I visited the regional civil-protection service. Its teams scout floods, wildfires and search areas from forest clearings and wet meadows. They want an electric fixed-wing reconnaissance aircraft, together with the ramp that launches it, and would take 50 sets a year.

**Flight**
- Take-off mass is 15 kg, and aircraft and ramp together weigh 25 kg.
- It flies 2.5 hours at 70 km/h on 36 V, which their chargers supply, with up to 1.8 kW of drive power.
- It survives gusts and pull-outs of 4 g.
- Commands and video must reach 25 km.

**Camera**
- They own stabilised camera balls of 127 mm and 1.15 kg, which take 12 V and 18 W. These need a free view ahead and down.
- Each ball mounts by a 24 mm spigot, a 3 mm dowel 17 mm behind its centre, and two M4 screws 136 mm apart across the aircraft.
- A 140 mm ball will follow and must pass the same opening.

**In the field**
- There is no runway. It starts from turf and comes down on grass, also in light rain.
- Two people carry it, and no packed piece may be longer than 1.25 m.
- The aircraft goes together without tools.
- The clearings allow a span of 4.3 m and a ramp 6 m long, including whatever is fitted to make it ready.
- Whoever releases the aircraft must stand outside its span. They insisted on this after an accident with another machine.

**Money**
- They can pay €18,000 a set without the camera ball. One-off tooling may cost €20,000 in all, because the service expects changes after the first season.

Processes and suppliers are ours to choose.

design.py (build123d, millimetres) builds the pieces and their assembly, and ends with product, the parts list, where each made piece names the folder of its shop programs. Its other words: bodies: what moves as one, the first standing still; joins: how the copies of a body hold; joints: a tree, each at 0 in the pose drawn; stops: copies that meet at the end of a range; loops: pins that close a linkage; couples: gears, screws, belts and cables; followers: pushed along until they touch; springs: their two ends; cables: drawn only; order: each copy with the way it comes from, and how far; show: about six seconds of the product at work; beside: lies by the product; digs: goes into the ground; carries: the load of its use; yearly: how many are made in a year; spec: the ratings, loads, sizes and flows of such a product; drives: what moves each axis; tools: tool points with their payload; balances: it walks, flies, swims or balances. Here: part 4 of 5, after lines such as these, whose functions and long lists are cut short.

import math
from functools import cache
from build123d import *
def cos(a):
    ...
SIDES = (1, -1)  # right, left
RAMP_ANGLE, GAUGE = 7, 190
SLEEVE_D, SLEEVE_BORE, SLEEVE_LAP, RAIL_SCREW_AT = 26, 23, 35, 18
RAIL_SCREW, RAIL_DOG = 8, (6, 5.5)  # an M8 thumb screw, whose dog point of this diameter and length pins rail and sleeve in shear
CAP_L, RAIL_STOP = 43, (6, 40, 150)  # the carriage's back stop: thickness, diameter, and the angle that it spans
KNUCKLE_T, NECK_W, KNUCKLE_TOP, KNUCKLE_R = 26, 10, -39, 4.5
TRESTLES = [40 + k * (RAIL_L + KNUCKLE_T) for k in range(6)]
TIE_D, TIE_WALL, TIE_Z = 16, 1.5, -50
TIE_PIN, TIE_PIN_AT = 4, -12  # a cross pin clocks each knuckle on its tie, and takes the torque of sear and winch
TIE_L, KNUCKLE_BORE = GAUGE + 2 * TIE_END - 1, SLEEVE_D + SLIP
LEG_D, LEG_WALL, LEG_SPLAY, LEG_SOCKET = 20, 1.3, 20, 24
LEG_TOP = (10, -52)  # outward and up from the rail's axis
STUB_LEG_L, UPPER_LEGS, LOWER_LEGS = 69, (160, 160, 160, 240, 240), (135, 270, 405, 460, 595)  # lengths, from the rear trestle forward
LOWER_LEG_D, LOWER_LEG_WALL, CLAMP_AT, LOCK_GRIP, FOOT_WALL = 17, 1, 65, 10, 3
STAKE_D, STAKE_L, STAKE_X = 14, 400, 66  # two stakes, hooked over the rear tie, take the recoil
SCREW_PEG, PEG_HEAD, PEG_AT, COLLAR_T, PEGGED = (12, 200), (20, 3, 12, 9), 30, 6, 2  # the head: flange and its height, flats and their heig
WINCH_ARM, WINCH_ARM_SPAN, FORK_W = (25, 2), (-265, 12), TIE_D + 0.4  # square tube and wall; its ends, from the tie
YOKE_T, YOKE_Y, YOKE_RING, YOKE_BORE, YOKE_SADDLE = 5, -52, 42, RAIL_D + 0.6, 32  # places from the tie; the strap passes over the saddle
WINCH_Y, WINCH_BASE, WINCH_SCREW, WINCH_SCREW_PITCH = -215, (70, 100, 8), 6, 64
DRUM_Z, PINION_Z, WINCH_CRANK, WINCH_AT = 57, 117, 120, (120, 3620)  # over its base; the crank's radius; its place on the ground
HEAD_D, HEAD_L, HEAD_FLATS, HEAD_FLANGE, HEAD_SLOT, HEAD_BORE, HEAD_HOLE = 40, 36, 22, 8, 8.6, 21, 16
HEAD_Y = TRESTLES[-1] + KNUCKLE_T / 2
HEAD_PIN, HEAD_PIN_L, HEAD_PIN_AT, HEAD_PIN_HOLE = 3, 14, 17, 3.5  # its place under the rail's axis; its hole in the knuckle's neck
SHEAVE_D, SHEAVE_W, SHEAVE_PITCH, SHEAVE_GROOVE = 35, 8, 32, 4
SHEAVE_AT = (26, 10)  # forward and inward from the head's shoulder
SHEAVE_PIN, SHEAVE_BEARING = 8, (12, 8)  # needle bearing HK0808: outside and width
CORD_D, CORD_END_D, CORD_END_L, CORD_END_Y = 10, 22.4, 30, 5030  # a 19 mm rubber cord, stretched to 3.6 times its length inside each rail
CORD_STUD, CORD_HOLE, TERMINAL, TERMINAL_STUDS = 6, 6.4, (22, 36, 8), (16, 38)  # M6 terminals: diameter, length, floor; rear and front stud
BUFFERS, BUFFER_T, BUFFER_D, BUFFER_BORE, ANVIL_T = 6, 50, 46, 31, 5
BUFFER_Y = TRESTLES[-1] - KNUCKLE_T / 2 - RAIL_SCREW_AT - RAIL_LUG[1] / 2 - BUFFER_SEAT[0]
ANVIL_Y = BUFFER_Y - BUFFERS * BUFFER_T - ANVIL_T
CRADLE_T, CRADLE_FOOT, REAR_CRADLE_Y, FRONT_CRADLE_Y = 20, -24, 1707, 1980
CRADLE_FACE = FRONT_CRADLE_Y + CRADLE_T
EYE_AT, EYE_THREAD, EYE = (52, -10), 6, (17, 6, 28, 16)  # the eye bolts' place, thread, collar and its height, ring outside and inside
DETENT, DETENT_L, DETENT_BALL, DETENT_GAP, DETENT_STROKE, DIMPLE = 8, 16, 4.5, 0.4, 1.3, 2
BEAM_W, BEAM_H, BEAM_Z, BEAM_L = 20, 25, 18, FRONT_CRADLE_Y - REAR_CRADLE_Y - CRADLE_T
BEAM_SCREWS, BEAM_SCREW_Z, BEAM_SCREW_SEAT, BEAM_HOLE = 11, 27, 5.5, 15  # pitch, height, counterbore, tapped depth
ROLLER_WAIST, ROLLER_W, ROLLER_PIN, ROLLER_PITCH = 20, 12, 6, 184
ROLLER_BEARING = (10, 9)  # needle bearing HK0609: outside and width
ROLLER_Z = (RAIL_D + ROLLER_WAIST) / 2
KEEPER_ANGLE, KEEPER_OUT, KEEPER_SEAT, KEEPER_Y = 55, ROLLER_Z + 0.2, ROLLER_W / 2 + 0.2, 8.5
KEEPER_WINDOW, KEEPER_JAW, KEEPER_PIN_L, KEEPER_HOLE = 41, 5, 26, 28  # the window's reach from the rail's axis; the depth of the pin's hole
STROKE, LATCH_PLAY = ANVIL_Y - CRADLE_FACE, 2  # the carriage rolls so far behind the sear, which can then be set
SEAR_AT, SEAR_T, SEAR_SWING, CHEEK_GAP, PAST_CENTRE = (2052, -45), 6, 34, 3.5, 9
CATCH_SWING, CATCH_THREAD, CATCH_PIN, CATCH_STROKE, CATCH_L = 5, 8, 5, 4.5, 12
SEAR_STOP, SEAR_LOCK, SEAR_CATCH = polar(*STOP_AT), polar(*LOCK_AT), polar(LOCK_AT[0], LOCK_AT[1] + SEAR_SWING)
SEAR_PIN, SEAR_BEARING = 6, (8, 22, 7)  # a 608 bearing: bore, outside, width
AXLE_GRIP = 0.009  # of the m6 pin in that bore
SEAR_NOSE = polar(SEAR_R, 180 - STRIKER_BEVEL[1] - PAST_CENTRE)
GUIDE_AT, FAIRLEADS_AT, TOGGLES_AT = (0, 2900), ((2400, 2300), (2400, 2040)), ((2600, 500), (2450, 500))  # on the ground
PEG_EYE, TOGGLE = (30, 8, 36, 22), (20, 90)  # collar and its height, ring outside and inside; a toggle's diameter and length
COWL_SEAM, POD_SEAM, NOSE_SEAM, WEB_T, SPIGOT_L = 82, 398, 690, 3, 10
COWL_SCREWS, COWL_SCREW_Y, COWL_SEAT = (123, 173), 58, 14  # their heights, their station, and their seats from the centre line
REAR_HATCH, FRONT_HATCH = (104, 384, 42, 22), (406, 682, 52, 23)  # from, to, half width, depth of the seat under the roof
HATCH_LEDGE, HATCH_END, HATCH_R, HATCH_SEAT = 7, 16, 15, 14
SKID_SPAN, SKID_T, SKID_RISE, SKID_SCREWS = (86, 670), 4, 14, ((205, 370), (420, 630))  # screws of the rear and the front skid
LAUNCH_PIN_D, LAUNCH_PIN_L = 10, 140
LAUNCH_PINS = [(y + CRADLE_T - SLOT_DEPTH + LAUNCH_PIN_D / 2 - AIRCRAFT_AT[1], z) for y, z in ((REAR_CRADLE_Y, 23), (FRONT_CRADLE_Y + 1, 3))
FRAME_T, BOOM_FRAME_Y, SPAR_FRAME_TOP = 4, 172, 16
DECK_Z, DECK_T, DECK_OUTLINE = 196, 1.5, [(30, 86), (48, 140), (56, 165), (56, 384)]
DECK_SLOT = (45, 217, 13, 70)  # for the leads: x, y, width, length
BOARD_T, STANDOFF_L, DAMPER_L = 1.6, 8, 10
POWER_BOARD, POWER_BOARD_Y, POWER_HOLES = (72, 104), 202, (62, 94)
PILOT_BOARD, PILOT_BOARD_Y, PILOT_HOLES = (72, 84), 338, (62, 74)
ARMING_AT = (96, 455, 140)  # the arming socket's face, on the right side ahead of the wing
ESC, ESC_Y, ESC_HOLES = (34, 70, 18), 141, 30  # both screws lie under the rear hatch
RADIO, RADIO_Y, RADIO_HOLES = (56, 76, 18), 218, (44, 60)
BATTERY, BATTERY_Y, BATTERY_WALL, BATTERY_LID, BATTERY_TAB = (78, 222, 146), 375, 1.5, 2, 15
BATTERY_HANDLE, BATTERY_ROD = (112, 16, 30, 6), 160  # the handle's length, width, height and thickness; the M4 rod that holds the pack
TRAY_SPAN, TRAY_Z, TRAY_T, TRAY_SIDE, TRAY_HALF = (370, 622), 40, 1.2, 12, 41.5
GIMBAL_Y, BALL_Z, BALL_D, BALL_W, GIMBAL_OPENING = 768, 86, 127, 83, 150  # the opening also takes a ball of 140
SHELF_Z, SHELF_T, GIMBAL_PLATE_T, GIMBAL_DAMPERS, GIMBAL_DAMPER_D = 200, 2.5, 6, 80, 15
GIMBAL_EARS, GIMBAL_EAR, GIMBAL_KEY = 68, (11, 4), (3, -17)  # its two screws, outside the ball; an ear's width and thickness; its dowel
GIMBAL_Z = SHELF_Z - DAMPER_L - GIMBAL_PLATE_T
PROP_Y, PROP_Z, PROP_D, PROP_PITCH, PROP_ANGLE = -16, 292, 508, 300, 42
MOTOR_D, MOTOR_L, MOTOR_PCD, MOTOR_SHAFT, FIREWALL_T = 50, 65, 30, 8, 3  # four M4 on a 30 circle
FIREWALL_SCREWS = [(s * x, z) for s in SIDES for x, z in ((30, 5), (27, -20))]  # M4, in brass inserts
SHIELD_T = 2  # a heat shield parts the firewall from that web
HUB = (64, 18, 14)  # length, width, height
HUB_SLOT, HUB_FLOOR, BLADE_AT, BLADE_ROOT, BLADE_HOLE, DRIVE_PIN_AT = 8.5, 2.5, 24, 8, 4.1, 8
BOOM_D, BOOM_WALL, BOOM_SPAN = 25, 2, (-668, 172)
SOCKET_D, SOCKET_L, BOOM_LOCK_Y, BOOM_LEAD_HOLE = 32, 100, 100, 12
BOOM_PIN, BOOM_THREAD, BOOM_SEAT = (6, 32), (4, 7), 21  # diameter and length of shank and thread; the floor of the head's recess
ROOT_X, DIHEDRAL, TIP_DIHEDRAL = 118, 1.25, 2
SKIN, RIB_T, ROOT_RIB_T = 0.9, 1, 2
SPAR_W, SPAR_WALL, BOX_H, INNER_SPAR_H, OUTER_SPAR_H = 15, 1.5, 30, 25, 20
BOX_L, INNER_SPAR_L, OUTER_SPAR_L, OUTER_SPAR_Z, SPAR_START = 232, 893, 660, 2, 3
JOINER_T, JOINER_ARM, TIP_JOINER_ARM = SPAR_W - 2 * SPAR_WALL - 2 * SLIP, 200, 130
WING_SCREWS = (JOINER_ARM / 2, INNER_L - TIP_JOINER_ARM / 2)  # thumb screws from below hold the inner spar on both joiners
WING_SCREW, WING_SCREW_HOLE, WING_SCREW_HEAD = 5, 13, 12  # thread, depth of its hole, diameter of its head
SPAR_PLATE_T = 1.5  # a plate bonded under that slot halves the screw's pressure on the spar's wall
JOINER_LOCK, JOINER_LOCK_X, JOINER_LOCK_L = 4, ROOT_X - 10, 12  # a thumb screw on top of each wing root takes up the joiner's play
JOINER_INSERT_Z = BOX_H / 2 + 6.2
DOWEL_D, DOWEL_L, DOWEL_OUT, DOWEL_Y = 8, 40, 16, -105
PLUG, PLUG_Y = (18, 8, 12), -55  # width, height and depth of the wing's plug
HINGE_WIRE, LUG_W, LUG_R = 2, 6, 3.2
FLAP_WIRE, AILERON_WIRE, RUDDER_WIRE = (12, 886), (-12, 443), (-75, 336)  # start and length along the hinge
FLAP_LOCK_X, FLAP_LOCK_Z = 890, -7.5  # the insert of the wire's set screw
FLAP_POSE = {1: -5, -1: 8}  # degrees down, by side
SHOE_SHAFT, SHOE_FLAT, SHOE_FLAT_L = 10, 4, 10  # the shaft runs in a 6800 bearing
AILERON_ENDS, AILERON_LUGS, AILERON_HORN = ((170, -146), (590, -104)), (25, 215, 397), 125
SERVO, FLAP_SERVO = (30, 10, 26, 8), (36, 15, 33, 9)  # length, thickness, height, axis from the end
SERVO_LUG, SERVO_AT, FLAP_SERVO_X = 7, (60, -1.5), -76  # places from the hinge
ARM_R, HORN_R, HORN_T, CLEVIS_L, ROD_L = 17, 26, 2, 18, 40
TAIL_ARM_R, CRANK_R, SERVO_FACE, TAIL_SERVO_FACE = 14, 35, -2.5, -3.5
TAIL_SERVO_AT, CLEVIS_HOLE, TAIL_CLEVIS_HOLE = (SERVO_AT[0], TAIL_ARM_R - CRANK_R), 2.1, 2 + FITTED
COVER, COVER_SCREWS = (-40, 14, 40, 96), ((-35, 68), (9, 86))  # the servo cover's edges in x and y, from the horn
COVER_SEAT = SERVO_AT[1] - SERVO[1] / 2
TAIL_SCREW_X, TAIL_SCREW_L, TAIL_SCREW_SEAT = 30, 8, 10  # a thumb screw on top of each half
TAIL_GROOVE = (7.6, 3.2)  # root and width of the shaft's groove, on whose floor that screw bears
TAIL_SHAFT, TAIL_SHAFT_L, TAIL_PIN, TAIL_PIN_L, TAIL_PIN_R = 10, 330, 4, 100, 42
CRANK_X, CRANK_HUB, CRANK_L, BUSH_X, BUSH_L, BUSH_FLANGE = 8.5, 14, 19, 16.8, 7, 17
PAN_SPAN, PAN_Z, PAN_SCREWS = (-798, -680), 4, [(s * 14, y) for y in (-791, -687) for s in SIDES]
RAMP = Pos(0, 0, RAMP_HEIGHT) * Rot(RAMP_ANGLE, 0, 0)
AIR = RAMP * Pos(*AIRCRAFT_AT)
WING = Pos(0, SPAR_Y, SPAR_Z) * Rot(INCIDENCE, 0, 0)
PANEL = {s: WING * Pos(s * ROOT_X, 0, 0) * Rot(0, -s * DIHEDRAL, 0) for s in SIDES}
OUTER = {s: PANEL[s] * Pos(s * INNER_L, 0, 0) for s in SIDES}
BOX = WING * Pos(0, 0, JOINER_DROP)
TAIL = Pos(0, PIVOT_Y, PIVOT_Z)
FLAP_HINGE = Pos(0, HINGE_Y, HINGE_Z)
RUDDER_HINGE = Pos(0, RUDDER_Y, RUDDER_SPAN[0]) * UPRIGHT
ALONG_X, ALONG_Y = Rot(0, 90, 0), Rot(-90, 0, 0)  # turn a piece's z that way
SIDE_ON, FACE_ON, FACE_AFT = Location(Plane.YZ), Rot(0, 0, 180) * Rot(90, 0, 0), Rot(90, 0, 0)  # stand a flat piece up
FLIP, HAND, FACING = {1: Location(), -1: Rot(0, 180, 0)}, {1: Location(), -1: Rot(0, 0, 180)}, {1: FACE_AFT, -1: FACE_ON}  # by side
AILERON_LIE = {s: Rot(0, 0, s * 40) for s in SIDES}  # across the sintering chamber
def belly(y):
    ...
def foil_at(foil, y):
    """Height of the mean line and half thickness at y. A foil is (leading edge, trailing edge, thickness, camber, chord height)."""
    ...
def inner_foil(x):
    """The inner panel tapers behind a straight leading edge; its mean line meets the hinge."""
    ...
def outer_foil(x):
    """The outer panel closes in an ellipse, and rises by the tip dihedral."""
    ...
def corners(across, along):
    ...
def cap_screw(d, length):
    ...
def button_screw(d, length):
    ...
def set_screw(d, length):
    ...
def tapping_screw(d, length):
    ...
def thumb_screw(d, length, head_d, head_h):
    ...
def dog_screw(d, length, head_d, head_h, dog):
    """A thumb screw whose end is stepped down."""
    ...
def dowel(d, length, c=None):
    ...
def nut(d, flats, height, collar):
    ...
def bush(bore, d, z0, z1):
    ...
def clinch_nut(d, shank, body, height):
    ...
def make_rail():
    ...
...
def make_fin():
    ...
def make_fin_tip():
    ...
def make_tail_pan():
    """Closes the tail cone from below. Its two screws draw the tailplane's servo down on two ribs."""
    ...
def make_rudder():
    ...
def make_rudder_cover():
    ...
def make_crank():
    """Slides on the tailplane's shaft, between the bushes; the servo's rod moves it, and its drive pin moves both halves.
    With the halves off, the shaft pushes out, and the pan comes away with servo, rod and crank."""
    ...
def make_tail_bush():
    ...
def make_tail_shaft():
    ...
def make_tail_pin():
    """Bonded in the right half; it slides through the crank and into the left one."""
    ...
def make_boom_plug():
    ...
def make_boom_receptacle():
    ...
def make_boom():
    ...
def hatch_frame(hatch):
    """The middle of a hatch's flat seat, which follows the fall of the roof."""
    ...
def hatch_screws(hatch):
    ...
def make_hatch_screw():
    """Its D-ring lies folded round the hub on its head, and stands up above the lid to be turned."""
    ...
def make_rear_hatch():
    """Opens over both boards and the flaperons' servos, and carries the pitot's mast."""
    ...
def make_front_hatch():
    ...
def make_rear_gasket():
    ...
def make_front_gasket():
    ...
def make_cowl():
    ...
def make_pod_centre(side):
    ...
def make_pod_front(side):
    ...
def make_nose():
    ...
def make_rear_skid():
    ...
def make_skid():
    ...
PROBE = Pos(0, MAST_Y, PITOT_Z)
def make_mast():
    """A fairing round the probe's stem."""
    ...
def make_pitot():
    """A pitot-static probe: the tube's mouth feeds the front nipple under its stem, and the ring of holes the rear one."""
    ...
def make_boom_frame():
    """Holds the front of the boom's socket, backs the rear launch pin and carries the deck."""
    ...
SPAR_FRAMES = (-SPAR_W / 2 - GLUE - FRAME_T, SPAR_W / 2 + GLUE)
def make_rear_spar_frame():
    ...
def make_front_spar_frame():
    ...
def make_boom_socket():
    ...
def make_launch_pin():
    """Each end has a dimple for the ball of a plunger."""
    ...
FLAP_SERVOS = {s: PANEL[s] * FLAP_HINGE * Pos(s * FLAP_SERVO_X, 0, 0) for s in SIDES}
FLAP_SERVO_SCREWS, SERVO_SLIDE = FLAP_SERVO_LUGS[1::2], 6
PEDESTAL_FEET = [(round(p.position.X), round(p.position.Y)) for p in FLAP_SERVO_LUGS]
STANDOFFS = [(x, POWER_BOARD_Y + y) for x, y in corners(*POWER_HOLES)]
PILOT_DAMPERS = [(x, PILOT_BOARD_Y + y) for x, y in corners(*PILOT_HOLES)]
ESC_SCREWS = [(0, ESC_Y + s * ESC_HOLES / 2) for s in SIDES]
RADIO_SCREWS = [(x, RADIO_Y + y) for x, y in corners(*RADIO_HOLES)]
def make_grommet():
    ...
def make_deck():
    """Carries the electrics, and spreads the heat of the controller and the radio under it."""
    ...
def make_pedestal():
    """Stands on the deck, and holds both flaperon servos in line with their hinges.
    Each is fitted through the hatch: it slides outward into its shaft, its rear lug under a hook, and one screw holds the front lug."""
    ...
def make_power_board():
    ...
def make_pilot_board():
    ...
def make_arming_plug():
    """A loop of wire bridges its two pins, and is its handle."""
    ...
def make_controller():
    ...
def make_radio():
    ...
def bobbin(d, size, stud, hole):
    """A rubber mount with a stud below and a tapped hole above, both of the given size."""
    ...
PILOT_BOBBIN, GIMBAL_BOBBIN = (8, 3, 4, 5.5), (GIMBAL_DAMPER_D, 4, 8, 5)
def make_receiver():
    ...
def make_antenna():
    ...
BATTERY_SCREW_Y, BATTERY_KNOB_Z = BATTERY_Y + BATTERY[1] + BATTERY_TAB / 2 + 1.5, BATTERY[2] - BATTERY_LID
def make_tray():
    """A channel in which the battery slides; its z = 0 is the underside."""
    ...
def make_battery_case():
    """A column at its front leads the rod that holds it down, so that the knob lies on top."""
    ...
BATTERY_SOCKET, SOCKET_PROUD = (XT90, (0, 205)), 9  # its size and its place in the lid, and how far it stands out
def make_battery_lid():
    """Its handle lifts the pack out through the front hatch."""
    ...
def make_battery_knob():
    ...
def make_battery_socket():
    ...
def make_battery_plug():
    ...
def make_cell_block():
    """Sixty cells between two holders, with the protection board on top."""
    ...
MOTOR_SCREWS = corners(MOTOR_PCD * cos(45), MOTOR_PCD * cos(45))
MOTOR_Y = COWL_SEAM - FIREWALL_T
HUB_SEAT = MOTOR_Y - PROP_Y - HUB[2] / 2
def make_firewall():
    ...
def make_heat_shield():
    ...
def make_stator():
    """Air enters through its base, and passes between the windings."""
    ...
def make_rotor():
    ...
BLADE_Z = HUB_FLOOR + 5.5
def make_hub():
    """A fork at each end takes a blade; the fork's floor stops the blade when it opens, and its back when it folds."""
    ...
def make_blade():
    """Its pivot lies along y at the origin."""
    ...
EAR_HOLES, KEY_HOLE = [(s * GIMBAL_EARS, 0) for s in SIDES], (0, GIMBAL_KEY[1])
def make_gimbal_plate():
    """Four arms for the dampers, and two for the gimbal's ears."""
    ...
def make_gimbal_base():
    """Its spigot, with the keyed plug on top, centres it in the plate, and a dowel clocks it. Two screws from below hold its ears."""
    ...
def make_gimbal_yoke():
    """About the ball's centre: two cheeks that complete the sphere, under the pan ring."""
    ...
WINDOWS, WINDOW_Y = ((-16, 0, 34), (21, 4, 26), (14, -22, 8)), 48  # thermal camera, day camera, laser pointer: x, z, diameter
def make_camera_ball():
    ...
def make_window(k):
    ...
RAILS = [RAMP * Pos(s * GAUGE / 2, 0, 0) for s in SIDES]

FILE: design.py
JOINTS = [rail * Pos(0, y, 0) for y in TRESTLES for rail in RAILS]
KNUCKLES = [joint * FACING[SIDES[k % 2]] for k, joint in enumerate(JOINTS)]
LEGS = [knuckle * Pos(*LEG_TOP) * Rot(0, 0, LEG_SPLAY) * FACE_AFT for knuckle in KNUCKLES]
UPPER_ENDS = [leg * Pos(0, 0, UPPER_LEGS[k // 2]) for k, leg in enumerate(LEGS[2:])]
# Each lower leg is drawn out until its foot stands on the ground.
FEET = [leg * Pos(0, 0, (leg.position.Z - LOWER_LEG_D / 2 - FOOT_WALL) / cos(LEG_SPLAY) / cos(RAMP_ANGLE)) for leg in LEGS[2:]]
RAIL_LOCKS = [joint * Pos(0, -KNUCKLE_T / 2 - RAIL_SCREW_AT, 0) for joint in JOINTS]
HEADS = [rail * Pos(0, HEAD_Y, 0) for rail in RAILS]
SHEAVES = [head * Pos(-s * SHEAVE_AT[1], SHEAVE_AT[0], 0) for head, s in zip(HEADS, SIDES)]
REAR_CRADLE, FRONT_CRADLE = (RAMP * Pos(0, y, 0) * FACE_ON for y in (REAR_CRADLE_Y, FRONT_CRADLE_Y))
BEAMS = [rail * Pos(0, (REAR_CRADLE_Y + CRADLE_FACE) / 2, 0) for rail in RAILS]
ROLLERS = [beam * Pos(0, t * ROLLER_PITCH / 2, ROLLER_Z) for beam in BEAMS for t in SIDES]
KEEPERS = [rail * Pos(0, FRONT_CRADLE_Y + KEEPER_Y, 0) * Rot(0, -t * KEEPER_ANGLE, 0) * Pos(0, 0, -KEEPER_OUT) * HAND[-t] for rail in RAILS for t in SIDES]
DETENTS = [AIR * Pos(0, *LAUNCH_PINS[0]) * HAND[s] * Pos(LAUNCH_PIN_L / 2 + DETENT_GAP, 0, 0) * ALONG_X for s in SIDES]
REAR_TIE, WINCH_BRACKET = (RAMP * Pos(0, TRESTLES[0], TIE_Z)).position, Pos(*WINCH_AT, WINCH_ARM[0] / 2)
COLLARS = [place * Pos(0, 0, -FOOT_L) * FLIP[-1] * HAND[-1] for place in FEET[2 * PEGGED - 2:]]
SEAR = RAMP * Pos(0, *SEAR_AT)
CATCH = SEAR * Pos(-CHEEK_FACE, *SEAR_CATCH) * FLIP[-1] * ALONG_X
SEAR_ROLLERS = [SEAR * Pos(s * (CHEEK_GAP + SEAR_BEARING[2] / 2), *SEAR_NOSE) for s in SIDES]

INNERS, OUTERS = ({s: AIR * frames[s] for s in SIDES} for frames in (PANEL, OUTER))
FLAPS = {s: INNERS[s] * FLAP_HINGE * Rot(FLAP_POSE[s], 0, 0) for s in SIDES}
AILERONS = {s: OUTERS[s] * AILERON_HINGE[s] for s in SIDES}
OUTER_SPARS = {s: OUTERS[s] * Pos(0, 0, OUTER_SPAR_Z) * Rot(0, -s * TIP_DIHEDRAL, 0) * FLIP[s] for s in SIDES}
ROOTS = [(INNERS[s], s, inner_foil(0)) for s in SIDES] + [(OUTERS[s], s, outer_foil(0)) for s in SIDES]
PLUGS = [root * Pos(0, PLUG_Y, foil_at(foil, PLUG_Y)[0]) * FLIP[s] for root, s, foil in ROOTS]
SPAR_PLATES = [INNERS[s] * Pos(s * WING_SCREWS[0], 0, -INNER_SPAR_H / 2) * FLIP[-1] for s in SIDES]
WING_LOCKS = [INNERS[s] * Pos(s * x, 0, -INNER_SPAR_H / 2 - plate) * FLIP[-1] for s in SIDES for x, plate in zip(WING_SCREWS, (SPAR_PLATE_T, 0))]
# The four linkages: right aileron, left aileron, rudder and tailplane.
BAYS = [AILERONS[s] * Pos(s * AILERON_HORN, 0, 0) for s in SIDES] + [AIR * RUDDER_BAY, AIR * ELEVATOR_BAY]
BAY_SIDES = (*SIDES, 1, 1)
ARM_RADII, HORN_RADII, SERVOS_AT = (ARM_R,) * 3 + (TAIL_ARM_R,), (HORN_R,) * 3 + (CRANK_R,), (SERVO_AT,) * 3 + (TAIL_SERVO_AT,)
ARMS = [bay * Pos(0, *place) for bay, place in zip(BAYS, SERVOS_AT)]
ROD_RISES = [horn + z - arm for horn, (_, z), arm in zip(HORN_RADII, SERVOS_AT, ARM_RADII)]
ROD_SPANS = [math.hypot(SERVO_AT[0], rise) for rise in ROD_RISES]
RODS = [bay * Pos(0, 0, -horn) * Rot(math.degrees(math.atan2(rise, SERVO_AT[0])), 0, 0) for bay, horn, rise in zip(BAYS, HORN_RADII, ROD_RISES)]
CLEVISES = [place for link, span in zip(RODS, ROD_SPANS) for place in (link, link * Pos(0, span, 0) * Rot(180, 0, 0))]
SERVOS = [arm * FLIP[s] for arm, s in zip(ARMS[:3], BAY_SIDES)]
PIVOT = AIR * TAIL
TAIL_LOCKS = [PIVOT * Pos(s * TAIL_SCREW_X, 0, TAIL_SCREW_SEAT) for s in SIDES]

HATCHES = [AIR * hatch_frame(hatch) for hatch in (REAR_HATCH, FRONT_HATCH)]
HATCH_SCREWS = [place * Pos(x, y, 0) for place, hatch in zip(HATCHES, (REAR_HATCH, FRONT_HATCH)) for x, y in hatch_screws(hatch)]
DECK = AIR * Pos(0, 0, DECK_Z)
POWER, PILOT = DECK * Pos(0, POWER_BOARD_Y, STANDOFF_L), DECK * Pos(0, PILOT_BOARD_Y, DECK_T + DAMPER_L)
PACK = AIR * Pos(0, BATTERY_Y, TRAY_Z + TRAY_T)
PACK_SOCKET = PACK * Pos(*BATTERY_SOCKET[1], BATTERY[2] + SOCKET_PROUD)
PACK_KNOB, ARMING = PACK * Pos(0, BATTERY_SCREW_Y - BATTERY_Y, BATTERY_KNOB_Z), AIR * Pos(*ARMING_AT) * SIDE_ON
MOTOR = AIR * Pos(0, MOTOR_Y, PROP_Z) * FACE_AFT
PROPELLER = MOTOR * Rot(0, 0, -PROP_ANGLE)
FOLDS = [PROPELLER * HAND[s] * Pos(BLADE_AT, 0, HUB_SEAT + BLADE_Z) for s in SIDES]
GIMBAL, BALL = AIR * Pos(0, GIMBAL_Y, GIMBAL_Z), AIR * Pos(0, GIMBAL_Y, BALL_Z)
GIMBAL_FEET = [GIMBAL * Pos(x, y, 0) for x, y in corners(GIMBAL_DAMPERS, GIMBAL_DAMPERS)]
RECEIVER = AIR * Pos(0, GIMBAL_Y - 42, SHELF_Z + SHELF_T)
ANTENNAS = [AIR * Pos(s * 62, NOSE_SEAM - WEB_T, 160) * FACE_AFT for s in SIDES]
DOWN = FLIP[-1]
BOOM_LOCK = AIR * Pos(math.sqrt((BOOM_D / 2 - BOOM_WALL) ** 2 - BOOM_PIN[0] ** 2 / 4) - BOOM_PIN[1], BOOM_LOCK_Y, 0) * DOWN * ALONG_X


def across(x, width):
    """Lays a piece's z along x, with the middle of its width at x."""
    return Pos(x - width / 2, 0, 0) * ALONG_X


def upright(x, thick):
    """Stands a flat piece on edge, with the middle of its thickness at x."""
    return Pos(x - thick / 2, 0, 0) * SIDE_ON


if __name__ == "__main__":
    rail, sleeve, rail_cap, head, sheave, knuckle, tie = make_rail(), make_sleeve(), make_rail_cap(), make_head(), make_sheave(), make_knuckle(), make_tie()
    rail_lug, stub_leg, leg_clamp, leg_lock = make_rail_lug(), make_stub_leg(), make_leg_clamp(), make_leg_lock()
    lower_legs = [make_lower_leg(k) for k in range(len(LOWER_LEGS))]
    cord, cord_end, beam, roller, buffer, cheek = make_launch_cord(), make_cord_end(), make_beam(), make_roller(), make_buffer(), make_cheek()
    inner_spar, outer_spar, root_rib, end_rib, outer_rib = make_inner_spar(), make_outer_spar(), make_root_rib(), make_end_rib(), make_outer_rib()
    tip_joiner, plug, socket, shoe_shaft = make_tip_joiner(), make_plug(), make_socket(), make_shoe_shaft()
    flap_wire, aileron_wire, horn, clevis = make_flaperon_wire(), make_aileron_wire(), make_horn(), make_clevis()
    servo, arm, flap_servo, flap_output = make_servo_case(), make_servo_arm(), make_flap_servo_case(), make_flap_servo_output()
    tailplane, tailplane_tip, tail_bush = make_tailplane(), make_tailplane_tip(), make_tail_bush()
    eye_bolt, eye_peg, peg_collar, screw_peg = make_eye_bolt(), make_eye_peg(), make_peg_collar(), make_screw_peg()
    launch_pin, antenna, blade = make_launch_pin(), make_antenna(), make_blade()
    pilot_damper, gimbal_damper = bobbin(*PILOT_BOBBIN), bobbin(*GIMBAL_BOBBIN)
    assembly = Compound(children=[
        *[joint * Pos(0, KNUCKLE_T / 2, 0) * ALONG_Y * rail for joint in JOINTS[:-2]],  # Rail
        *[joint * Pos(0, -KNUCKLE_T / 2 - SLEEVE_LAP, 0) * ALONG_Y * sleeve for joint in JOINTS[:-2]],  # Sleeve
        *[joint * Pos(0, -KNUCKLE_T / 2 - CAP_L, 0) * ALONG_Y * rail_cap for joint in JOINTS[:2]],  # Rail cap
        *[place * ALONG_Y * rail_lug for place in RAIL_LOCKS],  # Rail lug
        *[place * Pos(0, 0, -LUG_FOOT) * DOWN * dog_screw(RAIL_SCREW, 16, 16, 10, RAIL_DOG) for place in RAIL_LOCKS],  # Rail screw
        *[place * Pos(0, REAR_CRADLE_Y - LATCH_PLAY, 0) * FACE_AFT * make_rail_stop() for place in RAILS],  # Rail stop
        *[place * knuckle for place in KNUCKLES],  # Knuckle
        *[RAMP * Pos(0, y, TIE_Z) * across(0, TIE_L) * tie for y in TRESTLES[1:2] + TRESTLES[3:]],  # Tie
        RAMP * Pos(0, TRESTLES[2], TIE_Z) * across(0, TIE_L) * make_sear_tie(),  # Sear tie-1
        RAMP * Pos(0, TRESTLES[2], TIE_Z) * across(0, TIE_L) * KEY_SEAT * make_sear_key(),  # Sear key-1
        RAMP * Pos(0, TRESTLES[0], TIE_Z) * across(0, TIE_L) * make_rear_tie(),  # Rear tie-1
        *[place * Pos(TIE_PIN_AT, TIE_Z, -KNUCKLE_T / 2) * dowel(TIE_PIN, KNUCKLE_T) for place in KNUCKLES],  # Tie pin
        *[Pos(REAR_TIE) * Pos(s * STAKE_X, 0, 0) * make_stake() for s in SIDES],  # Stake
        *[place * peg_collar for place in COLLARS],  # Peg collar
        *[place * Pos(PEG_AT, 0, COLLAR_T) * screw_peg for place in COLLARS],  # Screw peg
        WINCH_BRACKET * Rot(0, 0, 90) * make_winch_arm(),  # Winch arm-1
        WINCH_BRACKET * Pos(0, YOKE_Y, 0) * FACE_ON * make_winch_yoke(),  # Winch yoke-1
        WINCH_BRACKET * Pos(0, WINCH_Y, WINCH_ARM[0] / 2) * make_winch(),  # Winch-1
        *[WINCH_BRACKET * Pos(0, y, WINCH_ARM[0] / 2 - WINCH_ARM[1]) * DOWN * cap_screw(WINCH_SCREW, 10) for y in WINCH_HOLES],  # Winch screw
        *[Pos(*place) * eye_peg for place in (GUIDE_AT, *FAIRLEADS_AT)],  # Eye peg
        Pos(*TOGGLES_AT[0], TOGGLE[0] / 2) * across(0, TOGGLE[1]) * make_toggle(),  # Toggle-1
        Pos(*TOGGLES_AT[1], TOGGLE[0] / 2) * across(0, TOGGLE[1]) * make_toggle(),  # Safety toggle-1
        *[leg * stub_leg for leg in LEGS[:2]],  # Stub leg
        *[leg * make_short_upper_leg() for leg in LEGS[2:8]],  # Short upper leg
        *[leg * make_long_upper_leg() for leg in LEGS[8:]],  # Long upper leg
        *[place * DOWN * lower_legs[0] for place in FEET[0:2]],  # Second lower leg
        *[place * DOWN * lower_legs[1] for place in FEET[2:4]],  # Third lower leg
        *[place * DOWN * lower_legs[2] for place in FEET[4:6]],  # Fourth lower leg
        *[place * DOWN * lower_legs[3] for place in FEET[6:8]],  # Fifth lower leg
        *[place * DOWN * lower_legs[4] for place in FEET[8:10]],  # Front lower leg
        *[end * Pos(0, 0, -CLAMP_AT) * leg_clamp for end in UPPER_ENDS],  # Leg clamp
        *[end * Pos(0, 0, -LOCK_GRIP) * leg_lock for end in UPPER_ENDS],  # Leg lock
        *[leg * Pos(0, 0, STUB_LEG_L) * foot(LEG_D) for leg in LEGS[:2]],  # Rear foot
        *[place * foot(LOWER_LEG_D) for place in FEET],  # Foot
        *[place * Rot(0, -s * 90, 0) * ALONG_Y * head for place, s in zip(HEADS, SIDES)],  # Head
        *[place * Pos(0, HEAD_FLANGE, -HEAD_PIN_AT) * FACE_AFT * dowel(HEAD_PIN, HEAD_PIN_L) for place in HEADS],  # Head pin
        *[place * Pos(0, 0, -SHEAVE_W / 2) * sheave for place in SHEAVES],  # Sheave
        *[place * needle_bearing(SHEAVE_PIN, SHEAVE_BEARING) for place in SHEAVES],  # Sheave bearing
        *[place * Pos(0, 0, -HEAD_FLATS / 2) * dowel(SHEAVE_PIN, HEAD_FLATS) for place in SHEAVES],  # Sheave pin
        *[place * Pos(0, BUFFER_Y, 0) * ALONG_Y * make_buffer_seat() for place in RAILS],  # Buffer seat
        *[place * Pos(0, BUFFER_Y - k * BUFFER_T, 0) * FACE_AFT * buffer for place in RAILS for k in range(BUFFERS)],  # Buffer
        *[place * Pos(0, ANVIL_Y, 0) * ALONG_Y * make_anvil() for place in RAILS],  # Anvil
        *[place * Pos(0, CORD_SPAN[0], 0) * ALONG_Y * cord for place in RAILS],  # Launch cord
        *[place * Pos(0, CAP_FLOOR, 0) * ALONG_Y * cord_terminal(TERMINAL_STUDS[0]) for place in RAILS],  # Rear cord terminal
        *[joint * Pos(0, -KNUCKLE_T / 2 - CAP_L, 0) * FACE_AFT * nut(CORD_STUD, 10, 5.2, 7) for joint in JOINTS[:2]],  # Cord nut
        *[place * Pos(0, CORD_END_Y, 0) * FACE_AFT * cord_terminal(TERMINAL_STUDS[1]) for place in RAILS],  # Front cord terminal
        *[place * Pos(0, CORD_END_Y + CORD_END_L, 0) * ALONG_Y * make_ring_nut() for place in RAILS],  # Ring nut
        *[place * Pos(0, CORD_END_Y, 0) * ALONG_Y * cord_end for place in RAILS],  # Cord end
        *[SEAR * upright(s * (CHEEK_GAP + SEAR_T / 2), SEAR_T) * cheek for s in SIDES],  # Cheek
        SEAR * upright(0, SEAR_T) * make_sear(),  # Sear-1
        *[SEAR * Pos(0, *place) * across(0, 20) * dowel(SEAR_PIN, 20) for place in ((0, 0), SEAR_STOP)],  # Sear pin
        SEAR * Pos(0, *SEAR_NOSE) * across(0, 22) * dowel(SEAR_BEARING[0] + AXLE_GRIP, 22),  # Sear axle-1
        *[place * across(0, SEAR_BEARING[2]) * bush(SEAR_BEARING[0], 12.5, 0, SEAR_BEARING[2]) for place in SEAR_ROLLERS],  # Sear inner ring
        *[place * across(0, SEAR_BEARING[2]) * bush(13, SEAR_BEARING[1], 0, SEAR_BEARING[2]) for place in SEAR_ROLLERS],  # Sear outer ring
        SEAR * Pos(CHEEK_FACE, *SEAR_LOCK) * ALONG_X * make_safety_pin(),  # Safety pin-1
        CATCH * make_catch(),  # Catch-1
        CATCH * make_catch_pin(),  # Catch pin-1
        REAR_CRADLE * make_rear_cradle(),  # Rear cradle-1
        FRONT_CRADLE * make_front_cradle(),  # Front cradle-1
        *[place * Pos(x, z, 0) * eye_bolt for place in (FRONT_CRADLE * Pos(0, 0, CRADLE_T), REAR_CRADLE * DOWN) for x, z in EYE_HOLES],  # Eye bolt
        *[place * make_detent() for place in DETENTS],  # Detent
        *[place * Pos(0, 0, DETENT_SUNK) * make_detent_ball() for place in DETENTS],  # Detent ball
        RAMP * Pos(0, CRADLE_FACE, 0) * FACE_ON * make_striker(),  # Striker-1
        *[RAMP * Pos(x, FRONT_CRADLE_Y, z) * FACE_AFT * cap_screw(5, 25) for x, z in STRIKER_HOLES],  # Striker screw
        *[place * Pos(0, 0, BEAM_Z) * Rot(0, 0, 90) * DOWN * beam for place in BEAMS],  # Beam
        *[RAMP * Pos(x, REAR_CRADLE_Y, z) * FACE_AFT * cap_screw(5, 30) for x, z in BEAM_HOLES],  # Rear beam screw
        *[RAMP * Pos(x, CRADLE_FACE - BEAM_SCREW_SEAT, z) * FACE_ON * cap_screw(5, 25) for x, z in BEAM_HOLES],  # Front beam screw
        *[place * across(0, ROLLER_W) * roller for place in ROLLERS + KEEPERS],  # Roller
        *[place * ALONG_X * needle_bearing(ROLLER_PIN, ROLLER_BEARING) for place in ROLLERS + KEEPERS],  # Roller bearing
        *[place * across(0, BEAM_W) * dowel(ROLLER_PIN, BEAM_W) for place in ROLLERS],  # Roller pin
        *[place * Pos(-JAW_FACE - KEEPER_PIN_L, 0, 0) * ALONG_X * dowel(ROLLER_PIN, KEEPER_PIN_L) for place in KEEPERS],  # Keeper pin

        AIR * make_pod_centre(1),  # Right pod centre-1
        AIR * make_pod_centre(-1),  # Left pod centre-1
        AIR * make_pod_front(1),  # Right pod front-1
        AIR * make_pod_front(-1),  # Left pod front-1
        AIR * make_nose(),  # Nose-1
        AIR * make_cowl(),  # Cowl-1
        *[AIR * Pos(s * COWL_SEAT, COWL_SCREW_Y, z) * FLIP[s] * ALONG_X * tapping_screw(2.9, 9.5) for s in SIDES for z in COWL_SCREWS],  # Cowl screw
        AIR * make_skid(),  # Skid-1
        AIR * make_rear_skid(),  # Rear skid-1
        *[AIR * Pos(0, y, belly(y) - 1.8) * DOWN * tapping_screw(2.2, 6.5) for screws in SKID_SCREWS for y in screws],  # Skid screw
        AIR * make_mast(),  # Mast-1
        AIR * PROBE * make_pitot(),  # Pitot tube-1
        HATCHES[0] * make_rear_hatch(),  # Rear hatch-1
        HATCHES[1] * make_front_hatch(),  # Front hatch-1
        HATCHES[0] * make_rear_gasket(),  # Rear gasket-1
        HATCHES[1] * make_front_gasket(),  # Front gasket-1
        *[place * bush(4, 5, -6, 0) for place in HATCH_SCREWS],  # Hatch insert
        *[place * Pos(0, 0, HATCH_SEAT) * make_hatch_screw() for place in HATCH_SCREWS],  # Hatch screw
        *[AIR * Pos(0, y, z) * across(0, LAUNCH_PIN_L) * launch_pin for y, z in LAUNCH_PINS],  # Launch pin
        AIR * Pos(0, BOOM_FRAME_Y, 0) * FACE_ON * make_boom_frame(),  # Boom frame-1

        AIR * WING * Pos(0, SPAR_FRAMES[0], 0) * FACE_ON * make_rear_spar_frame(),  # Rear spar frame-1
        AIR * WING * Pos(0, SPAR_FRAMES[1], 0) * FACE_ON * make_front_spar_frame(),  # Front spar frame-1
        AIR * BOX * Pos(-BOX_L / 2, 0, 0) * make_joiner_box(),  # Joiner box-1
        AIR * Pos(0, COWL_SEAM, 0) * ALONG_Y * make_boom_socket(),  # Boom socket-1
        BOOM_LOCK * dog_screw(BOOM_PIN[0], BOOM_PIN[1] + BOOM_THREAD[1], 12, 8, BOOM_THREAD),  # Boom screw-1

        DECK * make_deck(),  # Deck-1
        *[DECK * Pos(s * DECK_SLOT[0], DECK_SLOT[1], 0) * make_grommet() for s in SIDES],  # Grommet
        *[DECK * Pos(x, y, 0) * bush(3, 4.2, 0, STANDOFF_L) for x, y in STANDOFFS],  # Standoff
        *[DECK * Pos(x, y, 0) * DOWN * clinch_nut(3, 4.2, 6.3, 1.5) for x, y in PILOT_DAMPERS],  # Deck nut
        *[DECK * Pos(x, y, DECK_T) * pilot_damper for x, y in PILOT_DAMPERS],  # Pilot damper
        POWER * make_power_board(),  # Power board-1
        PILOT * make_pilot_board(),  # Pilot board-1
        *[place * Pos(x, y, BOARD_T) * button_screw(3, 6) for place, pattern in ((POWER, POWER_HOLES), (PILOT, PILOT_HOLES)) for x, y in corners(*pattern)],  # Board screw
        DECK * Pos(0, ESC_Y, 0) * make_controller(),  # Motor controller-1
        DECK * Pos(0, RADIO_Y, 0) * make_radio(),  # Radio-1
        *[DECK * Pos(x, y, DECK_T) * button_screw(3, 6) for x, y in ESC_SCREWS + RADIO_SCREWS],  # Deck screw
        AIR * make_pedestal(),  # Pedestal-1
        *[DECK * Pos(x, y, 0) * DOWN * tapping_screw(2.9, 9.5) for x, y in PEDESTAL_FEET],  # Pedestal screw
        *[AIR * FLAP_SERVOS[s] * FLIP[s] * flap_servo for s in SIDES],  # Flaperon servo
        *[FLAPS[s] * HAND[s] * Pos(FLAP_SERVO_X, 0, 0) * flap_output for s in SIDES],  # Flaperon servo output
        *[AIR * place * tapping_screw(2.2, 9.5) for place in FLAP_SERVO_SCREWS],  # Flaperon servo screw
        RECEIVER * make_receiver(),  # Satellite receiver-1
        *[place * antenna for place in ANTENNAS],  # Antenna
        AIR * Pos(0, TRAY_SPAN[0], TRAY_Z) * make_tray(),  # Tray-1
        AIR * Pos(0, BATTERY_SCREW_Y, TRAY_Z) * DOWN * clinch_nut(4, 5.4, 7.9, 2),  # Tray nut-1
        PACK * make_battery_case(),  # Battery case-1
        PACK * Pos(0, BATTERY[1] / 2, BATTERY_WALL) * make_cell_block(),  # Cell block-1
        PACK * Pos(0, 0, BATTERY[2] - BATTERY_LID) * make_battery_lid(),  # Battery lid-1
        PACK_SOCKET * make_battery_socket(),  # Battery socket-1
        PACK_SOCKET * make_battery_plug(),  # Battery plug-1
        PACK_KNOB * Pos(0, 0, 9.2) * threaded_rod(4, BATTERY_ROD),  # Battery screw-1
        PACK_KNOB * make_battery_knob(),  # Battery knob-1
        ARMING * make_battery_socket(),  # Arming socket-1
        ARMING * make_arming_plug(),  # Arming plug-1

        MOTOR * Pos(0, 0, -FIREWALL_T) * make_firewall(),  # Firewall-1
        MOTOR * Pos(0, 0, -FIREWALL_T - SHIELD_T) * make_heat_shield(),  # Heat shield-1
        *[MOTOR * Pos(x, y, -FIREWALL_T - SHIELD_T) * bush(4, 5, -6, 0) for x, y in FIREWALL_SCREWS],  # Firewall insert
        *[MOTOR * Pos(x, y, 0) * cap_screw(4, 10) for x, y in FIREWALL_SCREWS],  # Firewall screw
        MOTOR * make_stator(),  # Motor stator-1
        PROPELLER * make_rotor(),  # Motor rotor-1
        *[MOTOR * Pos(x, y, -FIREWALL_T) * DOWN * cap_screw(4, 8) for x, y in MOTOR_SCREWS],  # Motor screw
        PROPELLER * Pos(0, 0, HUB_SEAT) * make_hub(),  # Hub-1
        PROPELLER * Pos(0, 0, HUB_SEAT + HUB[2]) * nut(8, 13, 6.8, 9.2),  # Hub nut-1
        *[place * Pos(0, (BLADE_ROOT - HUB_SLOT) / 2, 0) * blade for place in FOLDS],  # Blade
        *[place * Pos(0, HUB_SLOT / 2, 0) * FACE_AFT * bush(4.3, 8, 0, 0.5) for place in FOLDS],  # Wave washer
        *[place * Pos(0, HUB[1] / 2, 0) * FACE_ON * cap_screw(4, 25) for place in FOLDS],  # Blade bolt
        *[place * Pos(0, -HUB[1] / 2, 0) * FACE_AFT * nut(4, 7, 3.2, 5) for place in FOLDS],  # Blade nut

        GIMBAL * make_gimbal_plate(),  # Gimbal plate-1
        *[place * Pos(0, 0, SHELF_Z - GIMBAL_Z) * DOWN * bush(4, 5, -6, 0) for place in GIMBAL_FEET],  # Shelf insert
        *[place * Pos(0, 0, SHELF_Z - GIMBAL_Z) * DOWN * gimbal_damper for place in GIMBAL_FEET],  # Gimbal damper
        *[place * DOWN * button_screw(4, 10) for place in GIMBAL_FEET],  # Gimbal screw
        GIMBAL * make_gimbal_base(),  # Gimbal base-1
        *[GIMBAL * Pos(x, y, -GIMBAL_EAR[1]) * DOWN * cap_screw(4, 10) for x, y in EAR_HOLES],  # Gimbal ear screw
        BALL * make_gimbal_yoke(),  # Gimbal yoke-1
        BALL * make_camera_ball(),  # Camera ball-1
        BALL * Pos(WINDOWS[0][0], WINDOW_Y, WINDOWS[0][1]) * ALONG_Y * make_window(0),  # Thermal window-1
        BALL * Pos(WINDOWS[1][0], WINDOW_Y, WINDOWS[1][1]) * ALONG_Y * make_window(1),  # Day window-1
        BALL * Pos(WINDOWS[2][0], WINDOW_Y, WINDOWS[2][1]) * ALONG_Y * make_window(2),  # Pointer window-1

        AIR * BOX * Pos(0, JOINER_T / 2, 0) * FACE_AFT * make_joiner(),  # Joiner-1
        *[AIR * BOX * Pos(s * JOINER_LOCK_X, 0, JOINER_INSERT_Z) * bush(4, 5, -6, 0) for s in SIDES],  # Joiner insert
        *[AIR * BOX * Pos(s * JOINER_LOCK_X, 0, bar_half(BOX_H) + JOINER_LOCK_L) * thumb_screw(JOINER_LOCK, JOINER_LOCK_L, 8, 6) for s in SIDES],  # Joiner screw
        INNERS[1] * make_inner_shell(0, 1),  # Right root shell-1
        INNERS[-1] * make_inner_shell(0, -1),  # Left root shell-1
        INNERS[1] * make_inner_shell(1, 1),  # Right middle shell-1
        INNERS[-1] * make_inner_shell(1, -1),  # Left middle shell-1
        INNERS[1] * make_inner_shell(2, 1),  # Right break shell-1
        INNERS[-1] * make_inner_shell(2, -1),  # Left break shell-1
        OUTERS[1] * make_outer_shell(0, 1),  # Right outer shell-1
        OUTERS[-1] * make_outer_shell(0, -1),  # Left outer shell-1
        OUTERS[1] * make_outer_shell(1, 1),  # Right aileron shell-1
        OUTERS[-1] * make_outer_shell(1, -1),  # Left aileron shell-1
        OUTERS[1] * make_outer_shell(2, 1),  # Right tip shell-1
        OUTERS[-1] * make_outer_shell(2, -1),  # Left tip shell-1
        *[INNERS[s] * HAND[s] * Pos(SPAR_START, 0, 0) * inner_spar for s in SIDES],  # Inner spar
        *[OUTER_SPARS[s] * Pos(SPAR_START, 0, 0) * outer_spar for s in SIDES],  # Outer spar
        *[place * make_spar_plate() for place in SPAR_PLATES],  # Spar plate
        *[OUTERS[s] * Pos(0, s * JOINER_T / 2, 0) * FACING[s] * tip_joiner for s in SIDES],  # Tip joiner
        *[INNERS[s] * upright(s * ROOT_RIB_T / 2, ROOT_RIB_T) * root_rib for s in SIDES],  # Root rib
        *[OUTERS[s] * upright(-s * ROOT_RIB_T / 2, ROOT_RIB_T) * end_rib for s in SIDES],  # End rib
        *[OUTERS[s] * upright(s * ROOT_RIB_T / 2, ROOT_RIB_T) * outer_rib for s in SIDES],  # Outer rib
        *[place * thumb_screw(WING_SCREW, 10, WING_SCREW_HEAD, 14) for place in WING_LOCKS],  # Wing screw
        *[root * Pos(-s * DOWEL_OUT, DOWEL_Y, foil_at(foil, DOWEL_Y)[0]) * FLIP[s] * ALONG_X * dowel(DOWEL_D, DOWEL_L) for root, s, foil in ROOTS],  # Wing dowel
        *[place * plug for place in PLUGS],  # Wing plug
        *[place * socket for place in PLUGS],  # Wing socket
        FLAPS[1] * make_flaperon(0, 1),  # Right inner flaperon-1
        FLAPS[-1] * make_flaperon(0, -1),  # Left inner flaperon-1
        FLAPS[1] * make_flaperon(1, 1),  # Right middle flaperon-1
        FLAPS[-1] * make_flaperon(1, -1),  # Left middle flaperon-1
        FLAPS[1] * make_flaperon(2, 1),  # Right outer flaperon-1
        FLAPS[-1] * make_flaperon(2, -1),  # Left outer flaperon-1
        *[FLAPS[s] * HAND[s] * Pos(FLAP_WIRE[0], 0, 0) * ALONG_X * flap_wire for s in SIDES],  # Flaperon wire
        *[FLAPS[s] * Pos(s * FLAP_LOCK_X, 0, FLAP_LOCK_Z) * DOWN * bush(3, 4, -4, 0) for s in SIDES],  # Flaperon insert
        *[FLAPS[s] * Pos(s * FLAP_LOCK_X, 0, -HINGE_WIRE / 2 - 6) * DOWN * set_screw(3, 6) for s in SIDES],  # Wire lock
        FLAPS[1] * make_shoe(1),  # Right shoe-1
        FLAPS[-1] * make_shoe(-1),  # Left shoe-1
        *[FLAPS[s] * HAND[s] * Pos(FLAP_SERVO_X + 1, 0, 0) * ALONG_X * shoe_shaft for s in SIDES],  # Shoe shaft
        *[FLAPS[s] * HAND[s] * Pos(SHOE_BEARING_X, 0, 0) * ALONG_X * bush(SHOE_SHAFT, 12.9, 0, 5) for s in SIDES],  # Bearing inner ring
        *[FLAPS[s] * HAND[s] * Pos(SHOE_BEARING_X, 0, 0) * ALONG_X * bush(13.4, 19, 0, 5) for s in SIDES],  # Bearing outer ring
        AILERONS[1] * AILERON_LIE[1].inverse() * make_aileron(1),  # Right aileron-1
        AILERONS[-1] * AILERON_LIE[-1].inverse() * make_aileron(-1),  # Left aileron-1
        *[AILERONS[s] * HAND[s] * Pos(AILERON_WIRE[0], 0, 0) * ALONG_X * aileron_wire for s in SIDES],  # Aileron wire
        BAYS[0] * make_aileron_cover(1),  # Right servo cover-1
        BAYS[1] * make_aileron_cover(-1),  # Left servo cover-1
        BAYS[2] * make_rudder_cover(),  # Rudder servo cover-1
        *[bay * Pos(s * x, y, COVER_SEAT - COVER_GRIP) * DOWN * tapping_screw(2.2, 6.5) for bay, s in zip(BAYS[:3], BAY_SIDES) for x, y in COVER_SCREWS],  # Cover screw
        *[place * servo for place in SERVOS],  # Servo
        *[place * HAND[s] * arm for place, s in zip(ARMS[:3], BAY_SIDES)],  # Servo arm
        AIR * ELEVATOR_SERVO * make_tail_servo_case(),  # Tailplane servo-1
        ARMS[3] * make_tail_servo_arm(),  # Tailplane servo arm-1
        *[AIR * ELEVATOR_SERVO * Pos(x, y, 1) * tapping_screw(2.2, 9.5) for x, y in servo_lugs(FLAP_SERVO, TAIL_SERVO_FACE)],  # Tailplane servo screw
        *[place * FLIP[s] * Pos(s * x, y, 1) * tapping_screw(2.2, 6.5) for place, s in zip(SERVOS, BAY_SIDES) for x, y in servo_lugs(SERVO, SERVO_FACE)],  # Servo screw
        *[bay * upright(0, HORN_T) * horn for bay in BAYS[:3]],  # Horn
        *[link * Pos(0, (span - ROD_L) / 2, 0) * FACE_AFT * make_push_rod() for link, span in zip(RODS, ROD_SPANS)],  # Push rod
        *[place * clevis for place in CLEVISES],  # Clevis
        *[place * Pos(0, CLEVIS_L, 0) * ALONG_Y * nut(3, 5.5, 2.4, 2.4) for place in CLEVISES],  # Rod nut
        *[place * across(0, 6) * dowel(2, 6) for place in CLEVISES],  # Clevis pin

        AIR * Pos(0, BOOM_SPAN[0], 0) * ALONG_Y * make_boom(),  # Boom-1
        AIR * Pos(0, BOOM_SPAN[1], 0) * ALONG_Y * make_boom_plug(),  # Boom plug-1
        AIR * Pos(0, BOOM_SPAN[1], 0) * ALONG_Y * make_boom_receptacle(),  # Boom receptacle-1
        AIR * make_fin(),  # Fin-1
        AIR * make_fin_tip(),  # Fin tip-1
        AIR * make_tail_pan(),  # Tail pan-1
        *[AIR * Pos(x, y, PAN_Z - PAN_GRIP) * DOWN * tapping_screw(2.2, 6.5) for x, y in PAN_SCREWS],  # Pan screw
        AIR * RUDDER_HINGE * make_rudder(),  # Rudder-1
        AIR * RUDDER_HINGE * Pos(RUDDER_WIRE[0], 0, 0) * ALONG_X * make_rudder_wire(),  # Rudder wire-1
        *[PIVOT * FLIP[s] * tailplane for s in SIDES],  # Tailplane
        *[PIVOT * FLIP[s] * tailplane_tip for s in SIDES],  # Tailplane tip
        PIVOT * across(0, TAIL_SHAFT_L) * make_tail_shaft(),  # Tail shaft-1
        PIVOT * Pos(0, -TAIL_PIN_R, 0) * across(0, TAIL_PIN_L) * make_tail_pin(),  # Drive pin-1
        PIVOT * Pos(CRANK_X + HORN_T / 2, 0, 0) * DOWN * SIDE_ON * make_crank(),  # Crank-1
        *[PIVOT * FLIP[s] * Pos(BUSH_X, 0, 0) * ALONG_X * tail_bush for s in SIDES],  # Tail bush
        *[place * bush(3, 4, -4, 0) for place in TAIL_LOCKS],  # Tailplane insert
        *[place * Pos(0, 0, TAIL_GROOVE[0] / 2 + TAIL_SCREW_L - TAIL_SCREW_SEAT) * thumb_screw(3, TAIL_SCREW_L, 8, 6) for place in TAIL_LOCKS],  # Tailplane screw
    ])


# ---------------------------------------------------------------- the product

def at(frame, x=0.0, y=0.0, z=0.0):
    return [round(v, 4) for v in (frame * Pos(x, y, z)).position]


def way(frame, x, y, z):
    return [round(v, 7) for v in ((frame * Pos(x, y, z)).position - frame.position).normalized()]


def shift(frame, x, y, z):
    return [round(b - a, 4) for a, b in zip(at(frame), at(frame, x, y, z))]


def copies(name, *numbers):
    """Name-1 to Name-n for one number, otherwise the copies listed."""
    return [f"{name}-{k}" for k in (range(1, numbers[0] + 1) if len(numbers) == 1 else numbers)]


def nth(name, k, each=1):
    """The k-th set (from 0) of so many copies."""
    return [f"{name}-{each * k + j + 1}" for j in range(each)]


def made(material, finish, *names):
    return {name: {"folder": name.lower().replace(" ", "_"), "material": material, "finish": finish} for name in names}


def standard(size, *names, finish="stainless steel"):
    return {name: {"bought": size, "finish": finish} for name in names}


def unit(name, material, finish, grams, *threads):
    return {"bought": name, "material": material, "finish": finish, "grams": grams, **({"threads": list(threads)} if threads else {})}


def thread(male, d, z0, z1, x=0, y=0):
    return {"male": male, "d": d, "pitch": {3: 0.5, 4: 0.7, 5: 0.8, 6: 1, 8: 1.25}[d], "from": [x, y, z0], "to": [x, y, z1]}


def knurled(d, length, grams):
    return unit(f"knurled thumb screw M{d}x{length} with locking patch", "stainless steel 304", "stainless steel", grams, thread(True, d, 0, -length))


HANDS = ("Right", "Left")
INNER_SHELLS, OUTER_SHELLS = ("root shell", "middle shell", "break shell"), ("outer shell", "aileron shell", "tip shell")
FLAPERON_SHELLS, POD_SHELLS = ("inner flaperon", "middle flaperon", "outer flaperon"), ("pod centre", "pod front")
AL, HARD_AL, STAINLESS = "aluminium 6061-T6", "aluminium 7075-T6", "stainless steel 304"
RACE_STEEL, DETENT_NAME = "bearing steel 100Cr6", "spring ball plunger M8x16 with locking patch, 45 N"
CATCH_NAME = "mini index plunger M8 with 5 mm pin, knob and locking patch, 10 N"
SHELL, DARK, BLACK = "#d9dde2 paint", "#33363b anodised aluminium", "#141518 anodised aluminium"
LOWER_NAMES = [f"{word} lower leg" for word in ("Second", "Third", "Fourth", "Fifth", "Front")]
UPPER_NAMES = copies("Short upper leg", 6) + copies("Long upper leg", 4)
MOTOR_NAME = "ventilated brushless outrunner motor 5065, 187 rpm/V, 36 V 1800 W, on two sealed ball bearings"
GIMBAL_NAME = "gyro-stabilised camera gimbal 127 mm, 12 V 18 W, with geared pan and tilt motors, encoders and slip ring"
SERVO_NAME, FLAP_SERVO_NAME = "digital wing servo 10 mm, 7.4 V, 1.1 N m, steel gears", "digital servo 15 mm, 7.4 V, 2.4 N m, steel gears"

PIECES = {
    # Made
    **made(AL, DARK, "Rail"),
    **made(AL, BLACK, "Rail cap", "Rail lug", "Knuckle", "Tie", "Stub leg", "Short upper leg", "Long upper leg", *LOWER_NAMES, "Head",
           "Sheave", "Rail stop", "Cheek", "Rear cradle", "Front cradle", "Beam", "Boom socket", "Gimbal plate", "Hub", "Peg collar", "Winch arm",
           "Winch yoke", "Buffer seat", "Anvil"),
    **made("acetal (POM)", "black plastic", "Roller", "Cord end"),
    **made(HARD_AL, BLACK, "Sleeve", "Sear tie", "Rear tie"), **made(HARD_AL, DARK, "Launch pin"),
    **made("stainless steel 420", "stainless steel", "Striker", "Sear"),
    **made(STAINLESS, "stainless steel", "Flaperon wire", "Aileron wire", "Rudder wire", "Drive pin"),
    **made("PA12", SHELL, "Nose", "Cowl", "Rear hatch", "Front hatch", "Mast", "Fin", "Fin tip", "Tail pan", "Rudder", "Rudder servo cover",
           "Tailplane", "Tailplane tip",
           *(f"{hand} {name}" for hand in HANDS
             for name in (*POD_SHELLS, *INNER_SHELLS, *OUTER_SHELLS, *FLAPERON_SHELLS, "aileron", "shoe", "servo cover"))),
    **made("PA12", "dark grey plastic", "Skid", "Rear skid", "Pedestal", "Battery case", "Battery lid"),
    **made("foam", "black rubber", "Rear gasket", "Front gasket"),
    **made("plywood", "plywood", "Boom frame", "Rear spar frame", "Front spar frame"),
    **made("phenolic laminate", "dark brown plastic", "Root rib", "End rib", "Outer rib", "Horn", "Heat shield"),
    **made(HARD_AL, "aluminium", "Joiner", "Tip joiner", "Tail shaft", "Shoe shaft", "Crank"),
    **made(HARD_AL, "black paint", "Boom"),
    **made(AL, "aluminium", "Firewall", "Joiner box", "Inner spar", "Outer spar", "Spar plate"),
    **made("aluminium 5052-H32", "aluminium", "Deck", "Tray"),
    **made("FR4", "green plastic", "Power board", "Pilot board"),
    # Standard parts. Screws in metal go in with medium threadlocker; the blade bolts are of class 12.9.
    **standard("ISO4762 M5x30", "Rear beam screw"), **standard("ISO4762 M5x25", "Front beam screw", "Striker screw"),
    **standard("ISO4762 M4x8", "Motor screw"), **standard("ISO4762 M4x10", "Gimbal ear screw", "Firewall screw"),
    **standard("ISO4762 M4x25", "Blade bolt", finish="zinc steel"), **standard("ISO10511 M4", "Blade nut"), **standard("ISO4032 M3", "Rod nut"),
    **standard("ISO7040 M8", "Hub nut"), **standard("ISO7040 M6", "Cord nut"),
    **standard("ISO7380 M3x6", "Board screw", "Deck screw"), **standard("ISO7380 M4x10", "Gimbal screw"), **standard("ISO4026 M3x6", "Wire lock"),
    **standard("ROD M3x40", "Push rod"), **standard(f"ROD M4x{BATTERY_ROD}", "Battery screw"), **standard("DIN466 M4", "Battery knob"),
    **standard("TAPPING 2.9x9.5", "Cowl screw", finish="blackened steel"), **standard("TAPPING 2.9x9.5", "Pedestal screw"),
    **standard("TAPPING 2.2x6.5", "Skid screw", "Cover screw", "Servo screw", "Pan screw"),
    **standard("TAPPING 2.2x9.5", "Flaperon servo screw", "Tailplane servo screw"),
    **standard("ISO2338 8x22", "Sear axle"), **standard("ISO2338 6x20", "Sear pin"), **standard("ISO2338 4x26", "Tie pin"),
    **standard("ISO4762 M6x10", "Winch screw"), **standard("ISO2338 3x14", "Head pin"),
    **standard("ISO2338 8x40", "Wing dowel"), **standard("ISO2338 2x6", "Clevis pin"),
    **standard("BEARING 6800", "Bearing inner ring", "Bearing outer ring"), **standard("BEARING 608", "Sear inner ring", "Sear outer ring"),
    **standard("INSERT M4x6", "Hatch insert", "Shelf insert", "Firewall insert", "Joiner insert", finish="brass"),
    **standard("INSERT M3x4", "Tailplane insert", "Flaperon insert", finish="brass"),
    **standard("STANDOFF M3x8", "Standoff"), **standard("CLINCH M3", "Deck nut"), **standard("CLINCH M4", "Tray nut"),
    # Bought units
    "Rail screw": unit("knurled thumb screw M8x16 with 6 mm dog point and locking patch", STAINLESS, "stainless steel", 20,
                       thread(True, RAIL_SCREW, 0, RAIL_DOG[1] - 16)),
    "Wing screw": knurled(WING_SCREW, 10, 13), "Joiner screw": knurled(JOINER_LOCK, JOINER_LOCK_L, 3.5), "Tailplane screw": knurled(3, TAIL_SCREW_L, 2.7),
    "Hatch screw": unit("knurled thumb screw M4x20 with folding D-ring and locking patch", STAINLESS, "stainless steel", 12, thread(True, 4, 0, -20)),
    "Boom screw": unit("knurled shoulder thumb screw 6 x 32, M4, with locking patch", STAINLESS, "stainless steel", 15,
                       thread(True, BOOM_THREAD[0], -BOOM_PIN[1], -BOOM_PIN[1] - BOOM_THREAD[1])),
    "Leg clamp": unit("quick-release tube clamp 20 mm", AL, "#b3261e paint", 11),
    "Leg lock": unit("quick-release telescope clamp 20/17 mm", AL, "#b3261e paint", 16),
    "Rear foot": unit("rubber tube foot 20 mm", "rubber", "black rubber", 7), "Foot": unit("rubber tube foot 17 mm", "rubber", "black rubber", 5),
    "Launch cord": unit("natural-rubber launch cord 19 x 1400, 50 Shore A, 740 N at 3.6 times its length, with a 14 mm bead in each end", "rubber NR",
                        "black rubber", 400),
    **{f"{end} cord terminal": unit(f"swage terminal for beaded 19 mm rubber cord, 2 kN, with stud M6x{stud}", AL, "aluminium", grams,
                                    thread(True, CORD_STUD, 0, -stud)) for end, stud, grams in zip(("Rear", "Front"), TERMINAL_STUDS, (18, 20))},
    "Buffer": unit("cellular polyurethane buffer ring 46 x 31 x 50, 650 kg/m3, 40 J at 60 % crush", "TPU", "#33363b plastic", 29.5),
    "Ring nut": unit("ring nut M6 with locking patch, 16 across, 1.5 kN", STAINLESS, "stainless steel", 10, thread(False, CORD_STUD, 0, RING_NUT[1] - 1)),
    "Eye bolt": unit("collar eye bolt M6x13, 1.5 kN", STAINLESS, "stainless steel", 27, thread(True, EYE_THREAD, 0, -13)),
    "Sheave pin": unit("hardened and ground dowel pin ISO 8734 8x22, 60 HRC", RACE_STEEL, "steel", 8.6),
    "Roller pin": unit("hardened and ground dowel pin ISO 8734 6x20, 60 HRC", RACE_STEEL, "steel", 4.4),
    "Keeper pin": unit("hardened and ground extractable dowel pin ISO 8735 6x26, 60 HRC", RACE_STEEL, "steel", 5.2),
    "Sear key": unit("parallel key DIN 6885 A 5x5x25", STAINLESS, "stainless steel", 4.7),
    "Catch": unit(CATCH_NAME, STAINLESS, "stainless steel", 5, thread(True, CATCH_THREAD, 0, -SEAR_T)),
    "Catch pin": unit(CATCH_NAME, STAINLESS, "black plastic", 6),
    "Sheave bearing": unit("drawn-cup needle bearing HK0808, 8 x 12 x 8, greased", RACE_STEEL, "steel", 2.7),
    "Roller bearing": unit("drawn-cup needle bearing HK0609, 6 x 10 x 9, greased", RACE_STEEL, "steel", 2.5),
    "Detent": unit(DETENT_NAME, STAINLESS, "stainless steel", 4, thread(True, DETENT, 0, DETENT_L)),
    "Detent ball": unit(DETENT_NAME, RACE_STEEL, "steel", 0.4),
    "Stake": unit(f"forged aluminium hook stake {STAKE_D} x {STAKE_L}", HARD_AL, BLACK, 190),
    "Screw peg": unit(f"ground screw peg {SCREW_PEG[0]} x {SCREW_PEG[1]} with flanged hexagon head, 400 N in turf", "PA6-GF30", "black plastic", 22),
    "Eye peg": unit(f"ground screw peg {SCREW_PEG[0]} x {SCREW_PEG[1]} with eye, 400 N in turf", "PA6-GF30", "black plastic", 30),
    "Winch": unit("hand winch 2 kN, geared 5:1, with load brake, folding grip, and 5 m of strap with a bridle", AL, "black paint", 1100,
                  *(thread(False, WINCH_SCREW, 0, WINCH_BASE[2], 0, y - WINCH_Y) for y in WINCH_HOLES)),
    "Toggle": unit("lanyard toggle 20 x 90", "PA6", "black plastic", 30), "Safety toggle": unit("red lanyard toggle 20 x 90", "PA6", "red plastic", 30),
    "Safety pin": unit("ring-handle detent pin 6 x 26", STAINLESS, "stainless steel", 11),
    "Pitot tube": unit("L-shaped pitot-static probe 5 x 78, with 6 mm stem and two barbed nipples", STAINLESS, "stainless steel", 22),
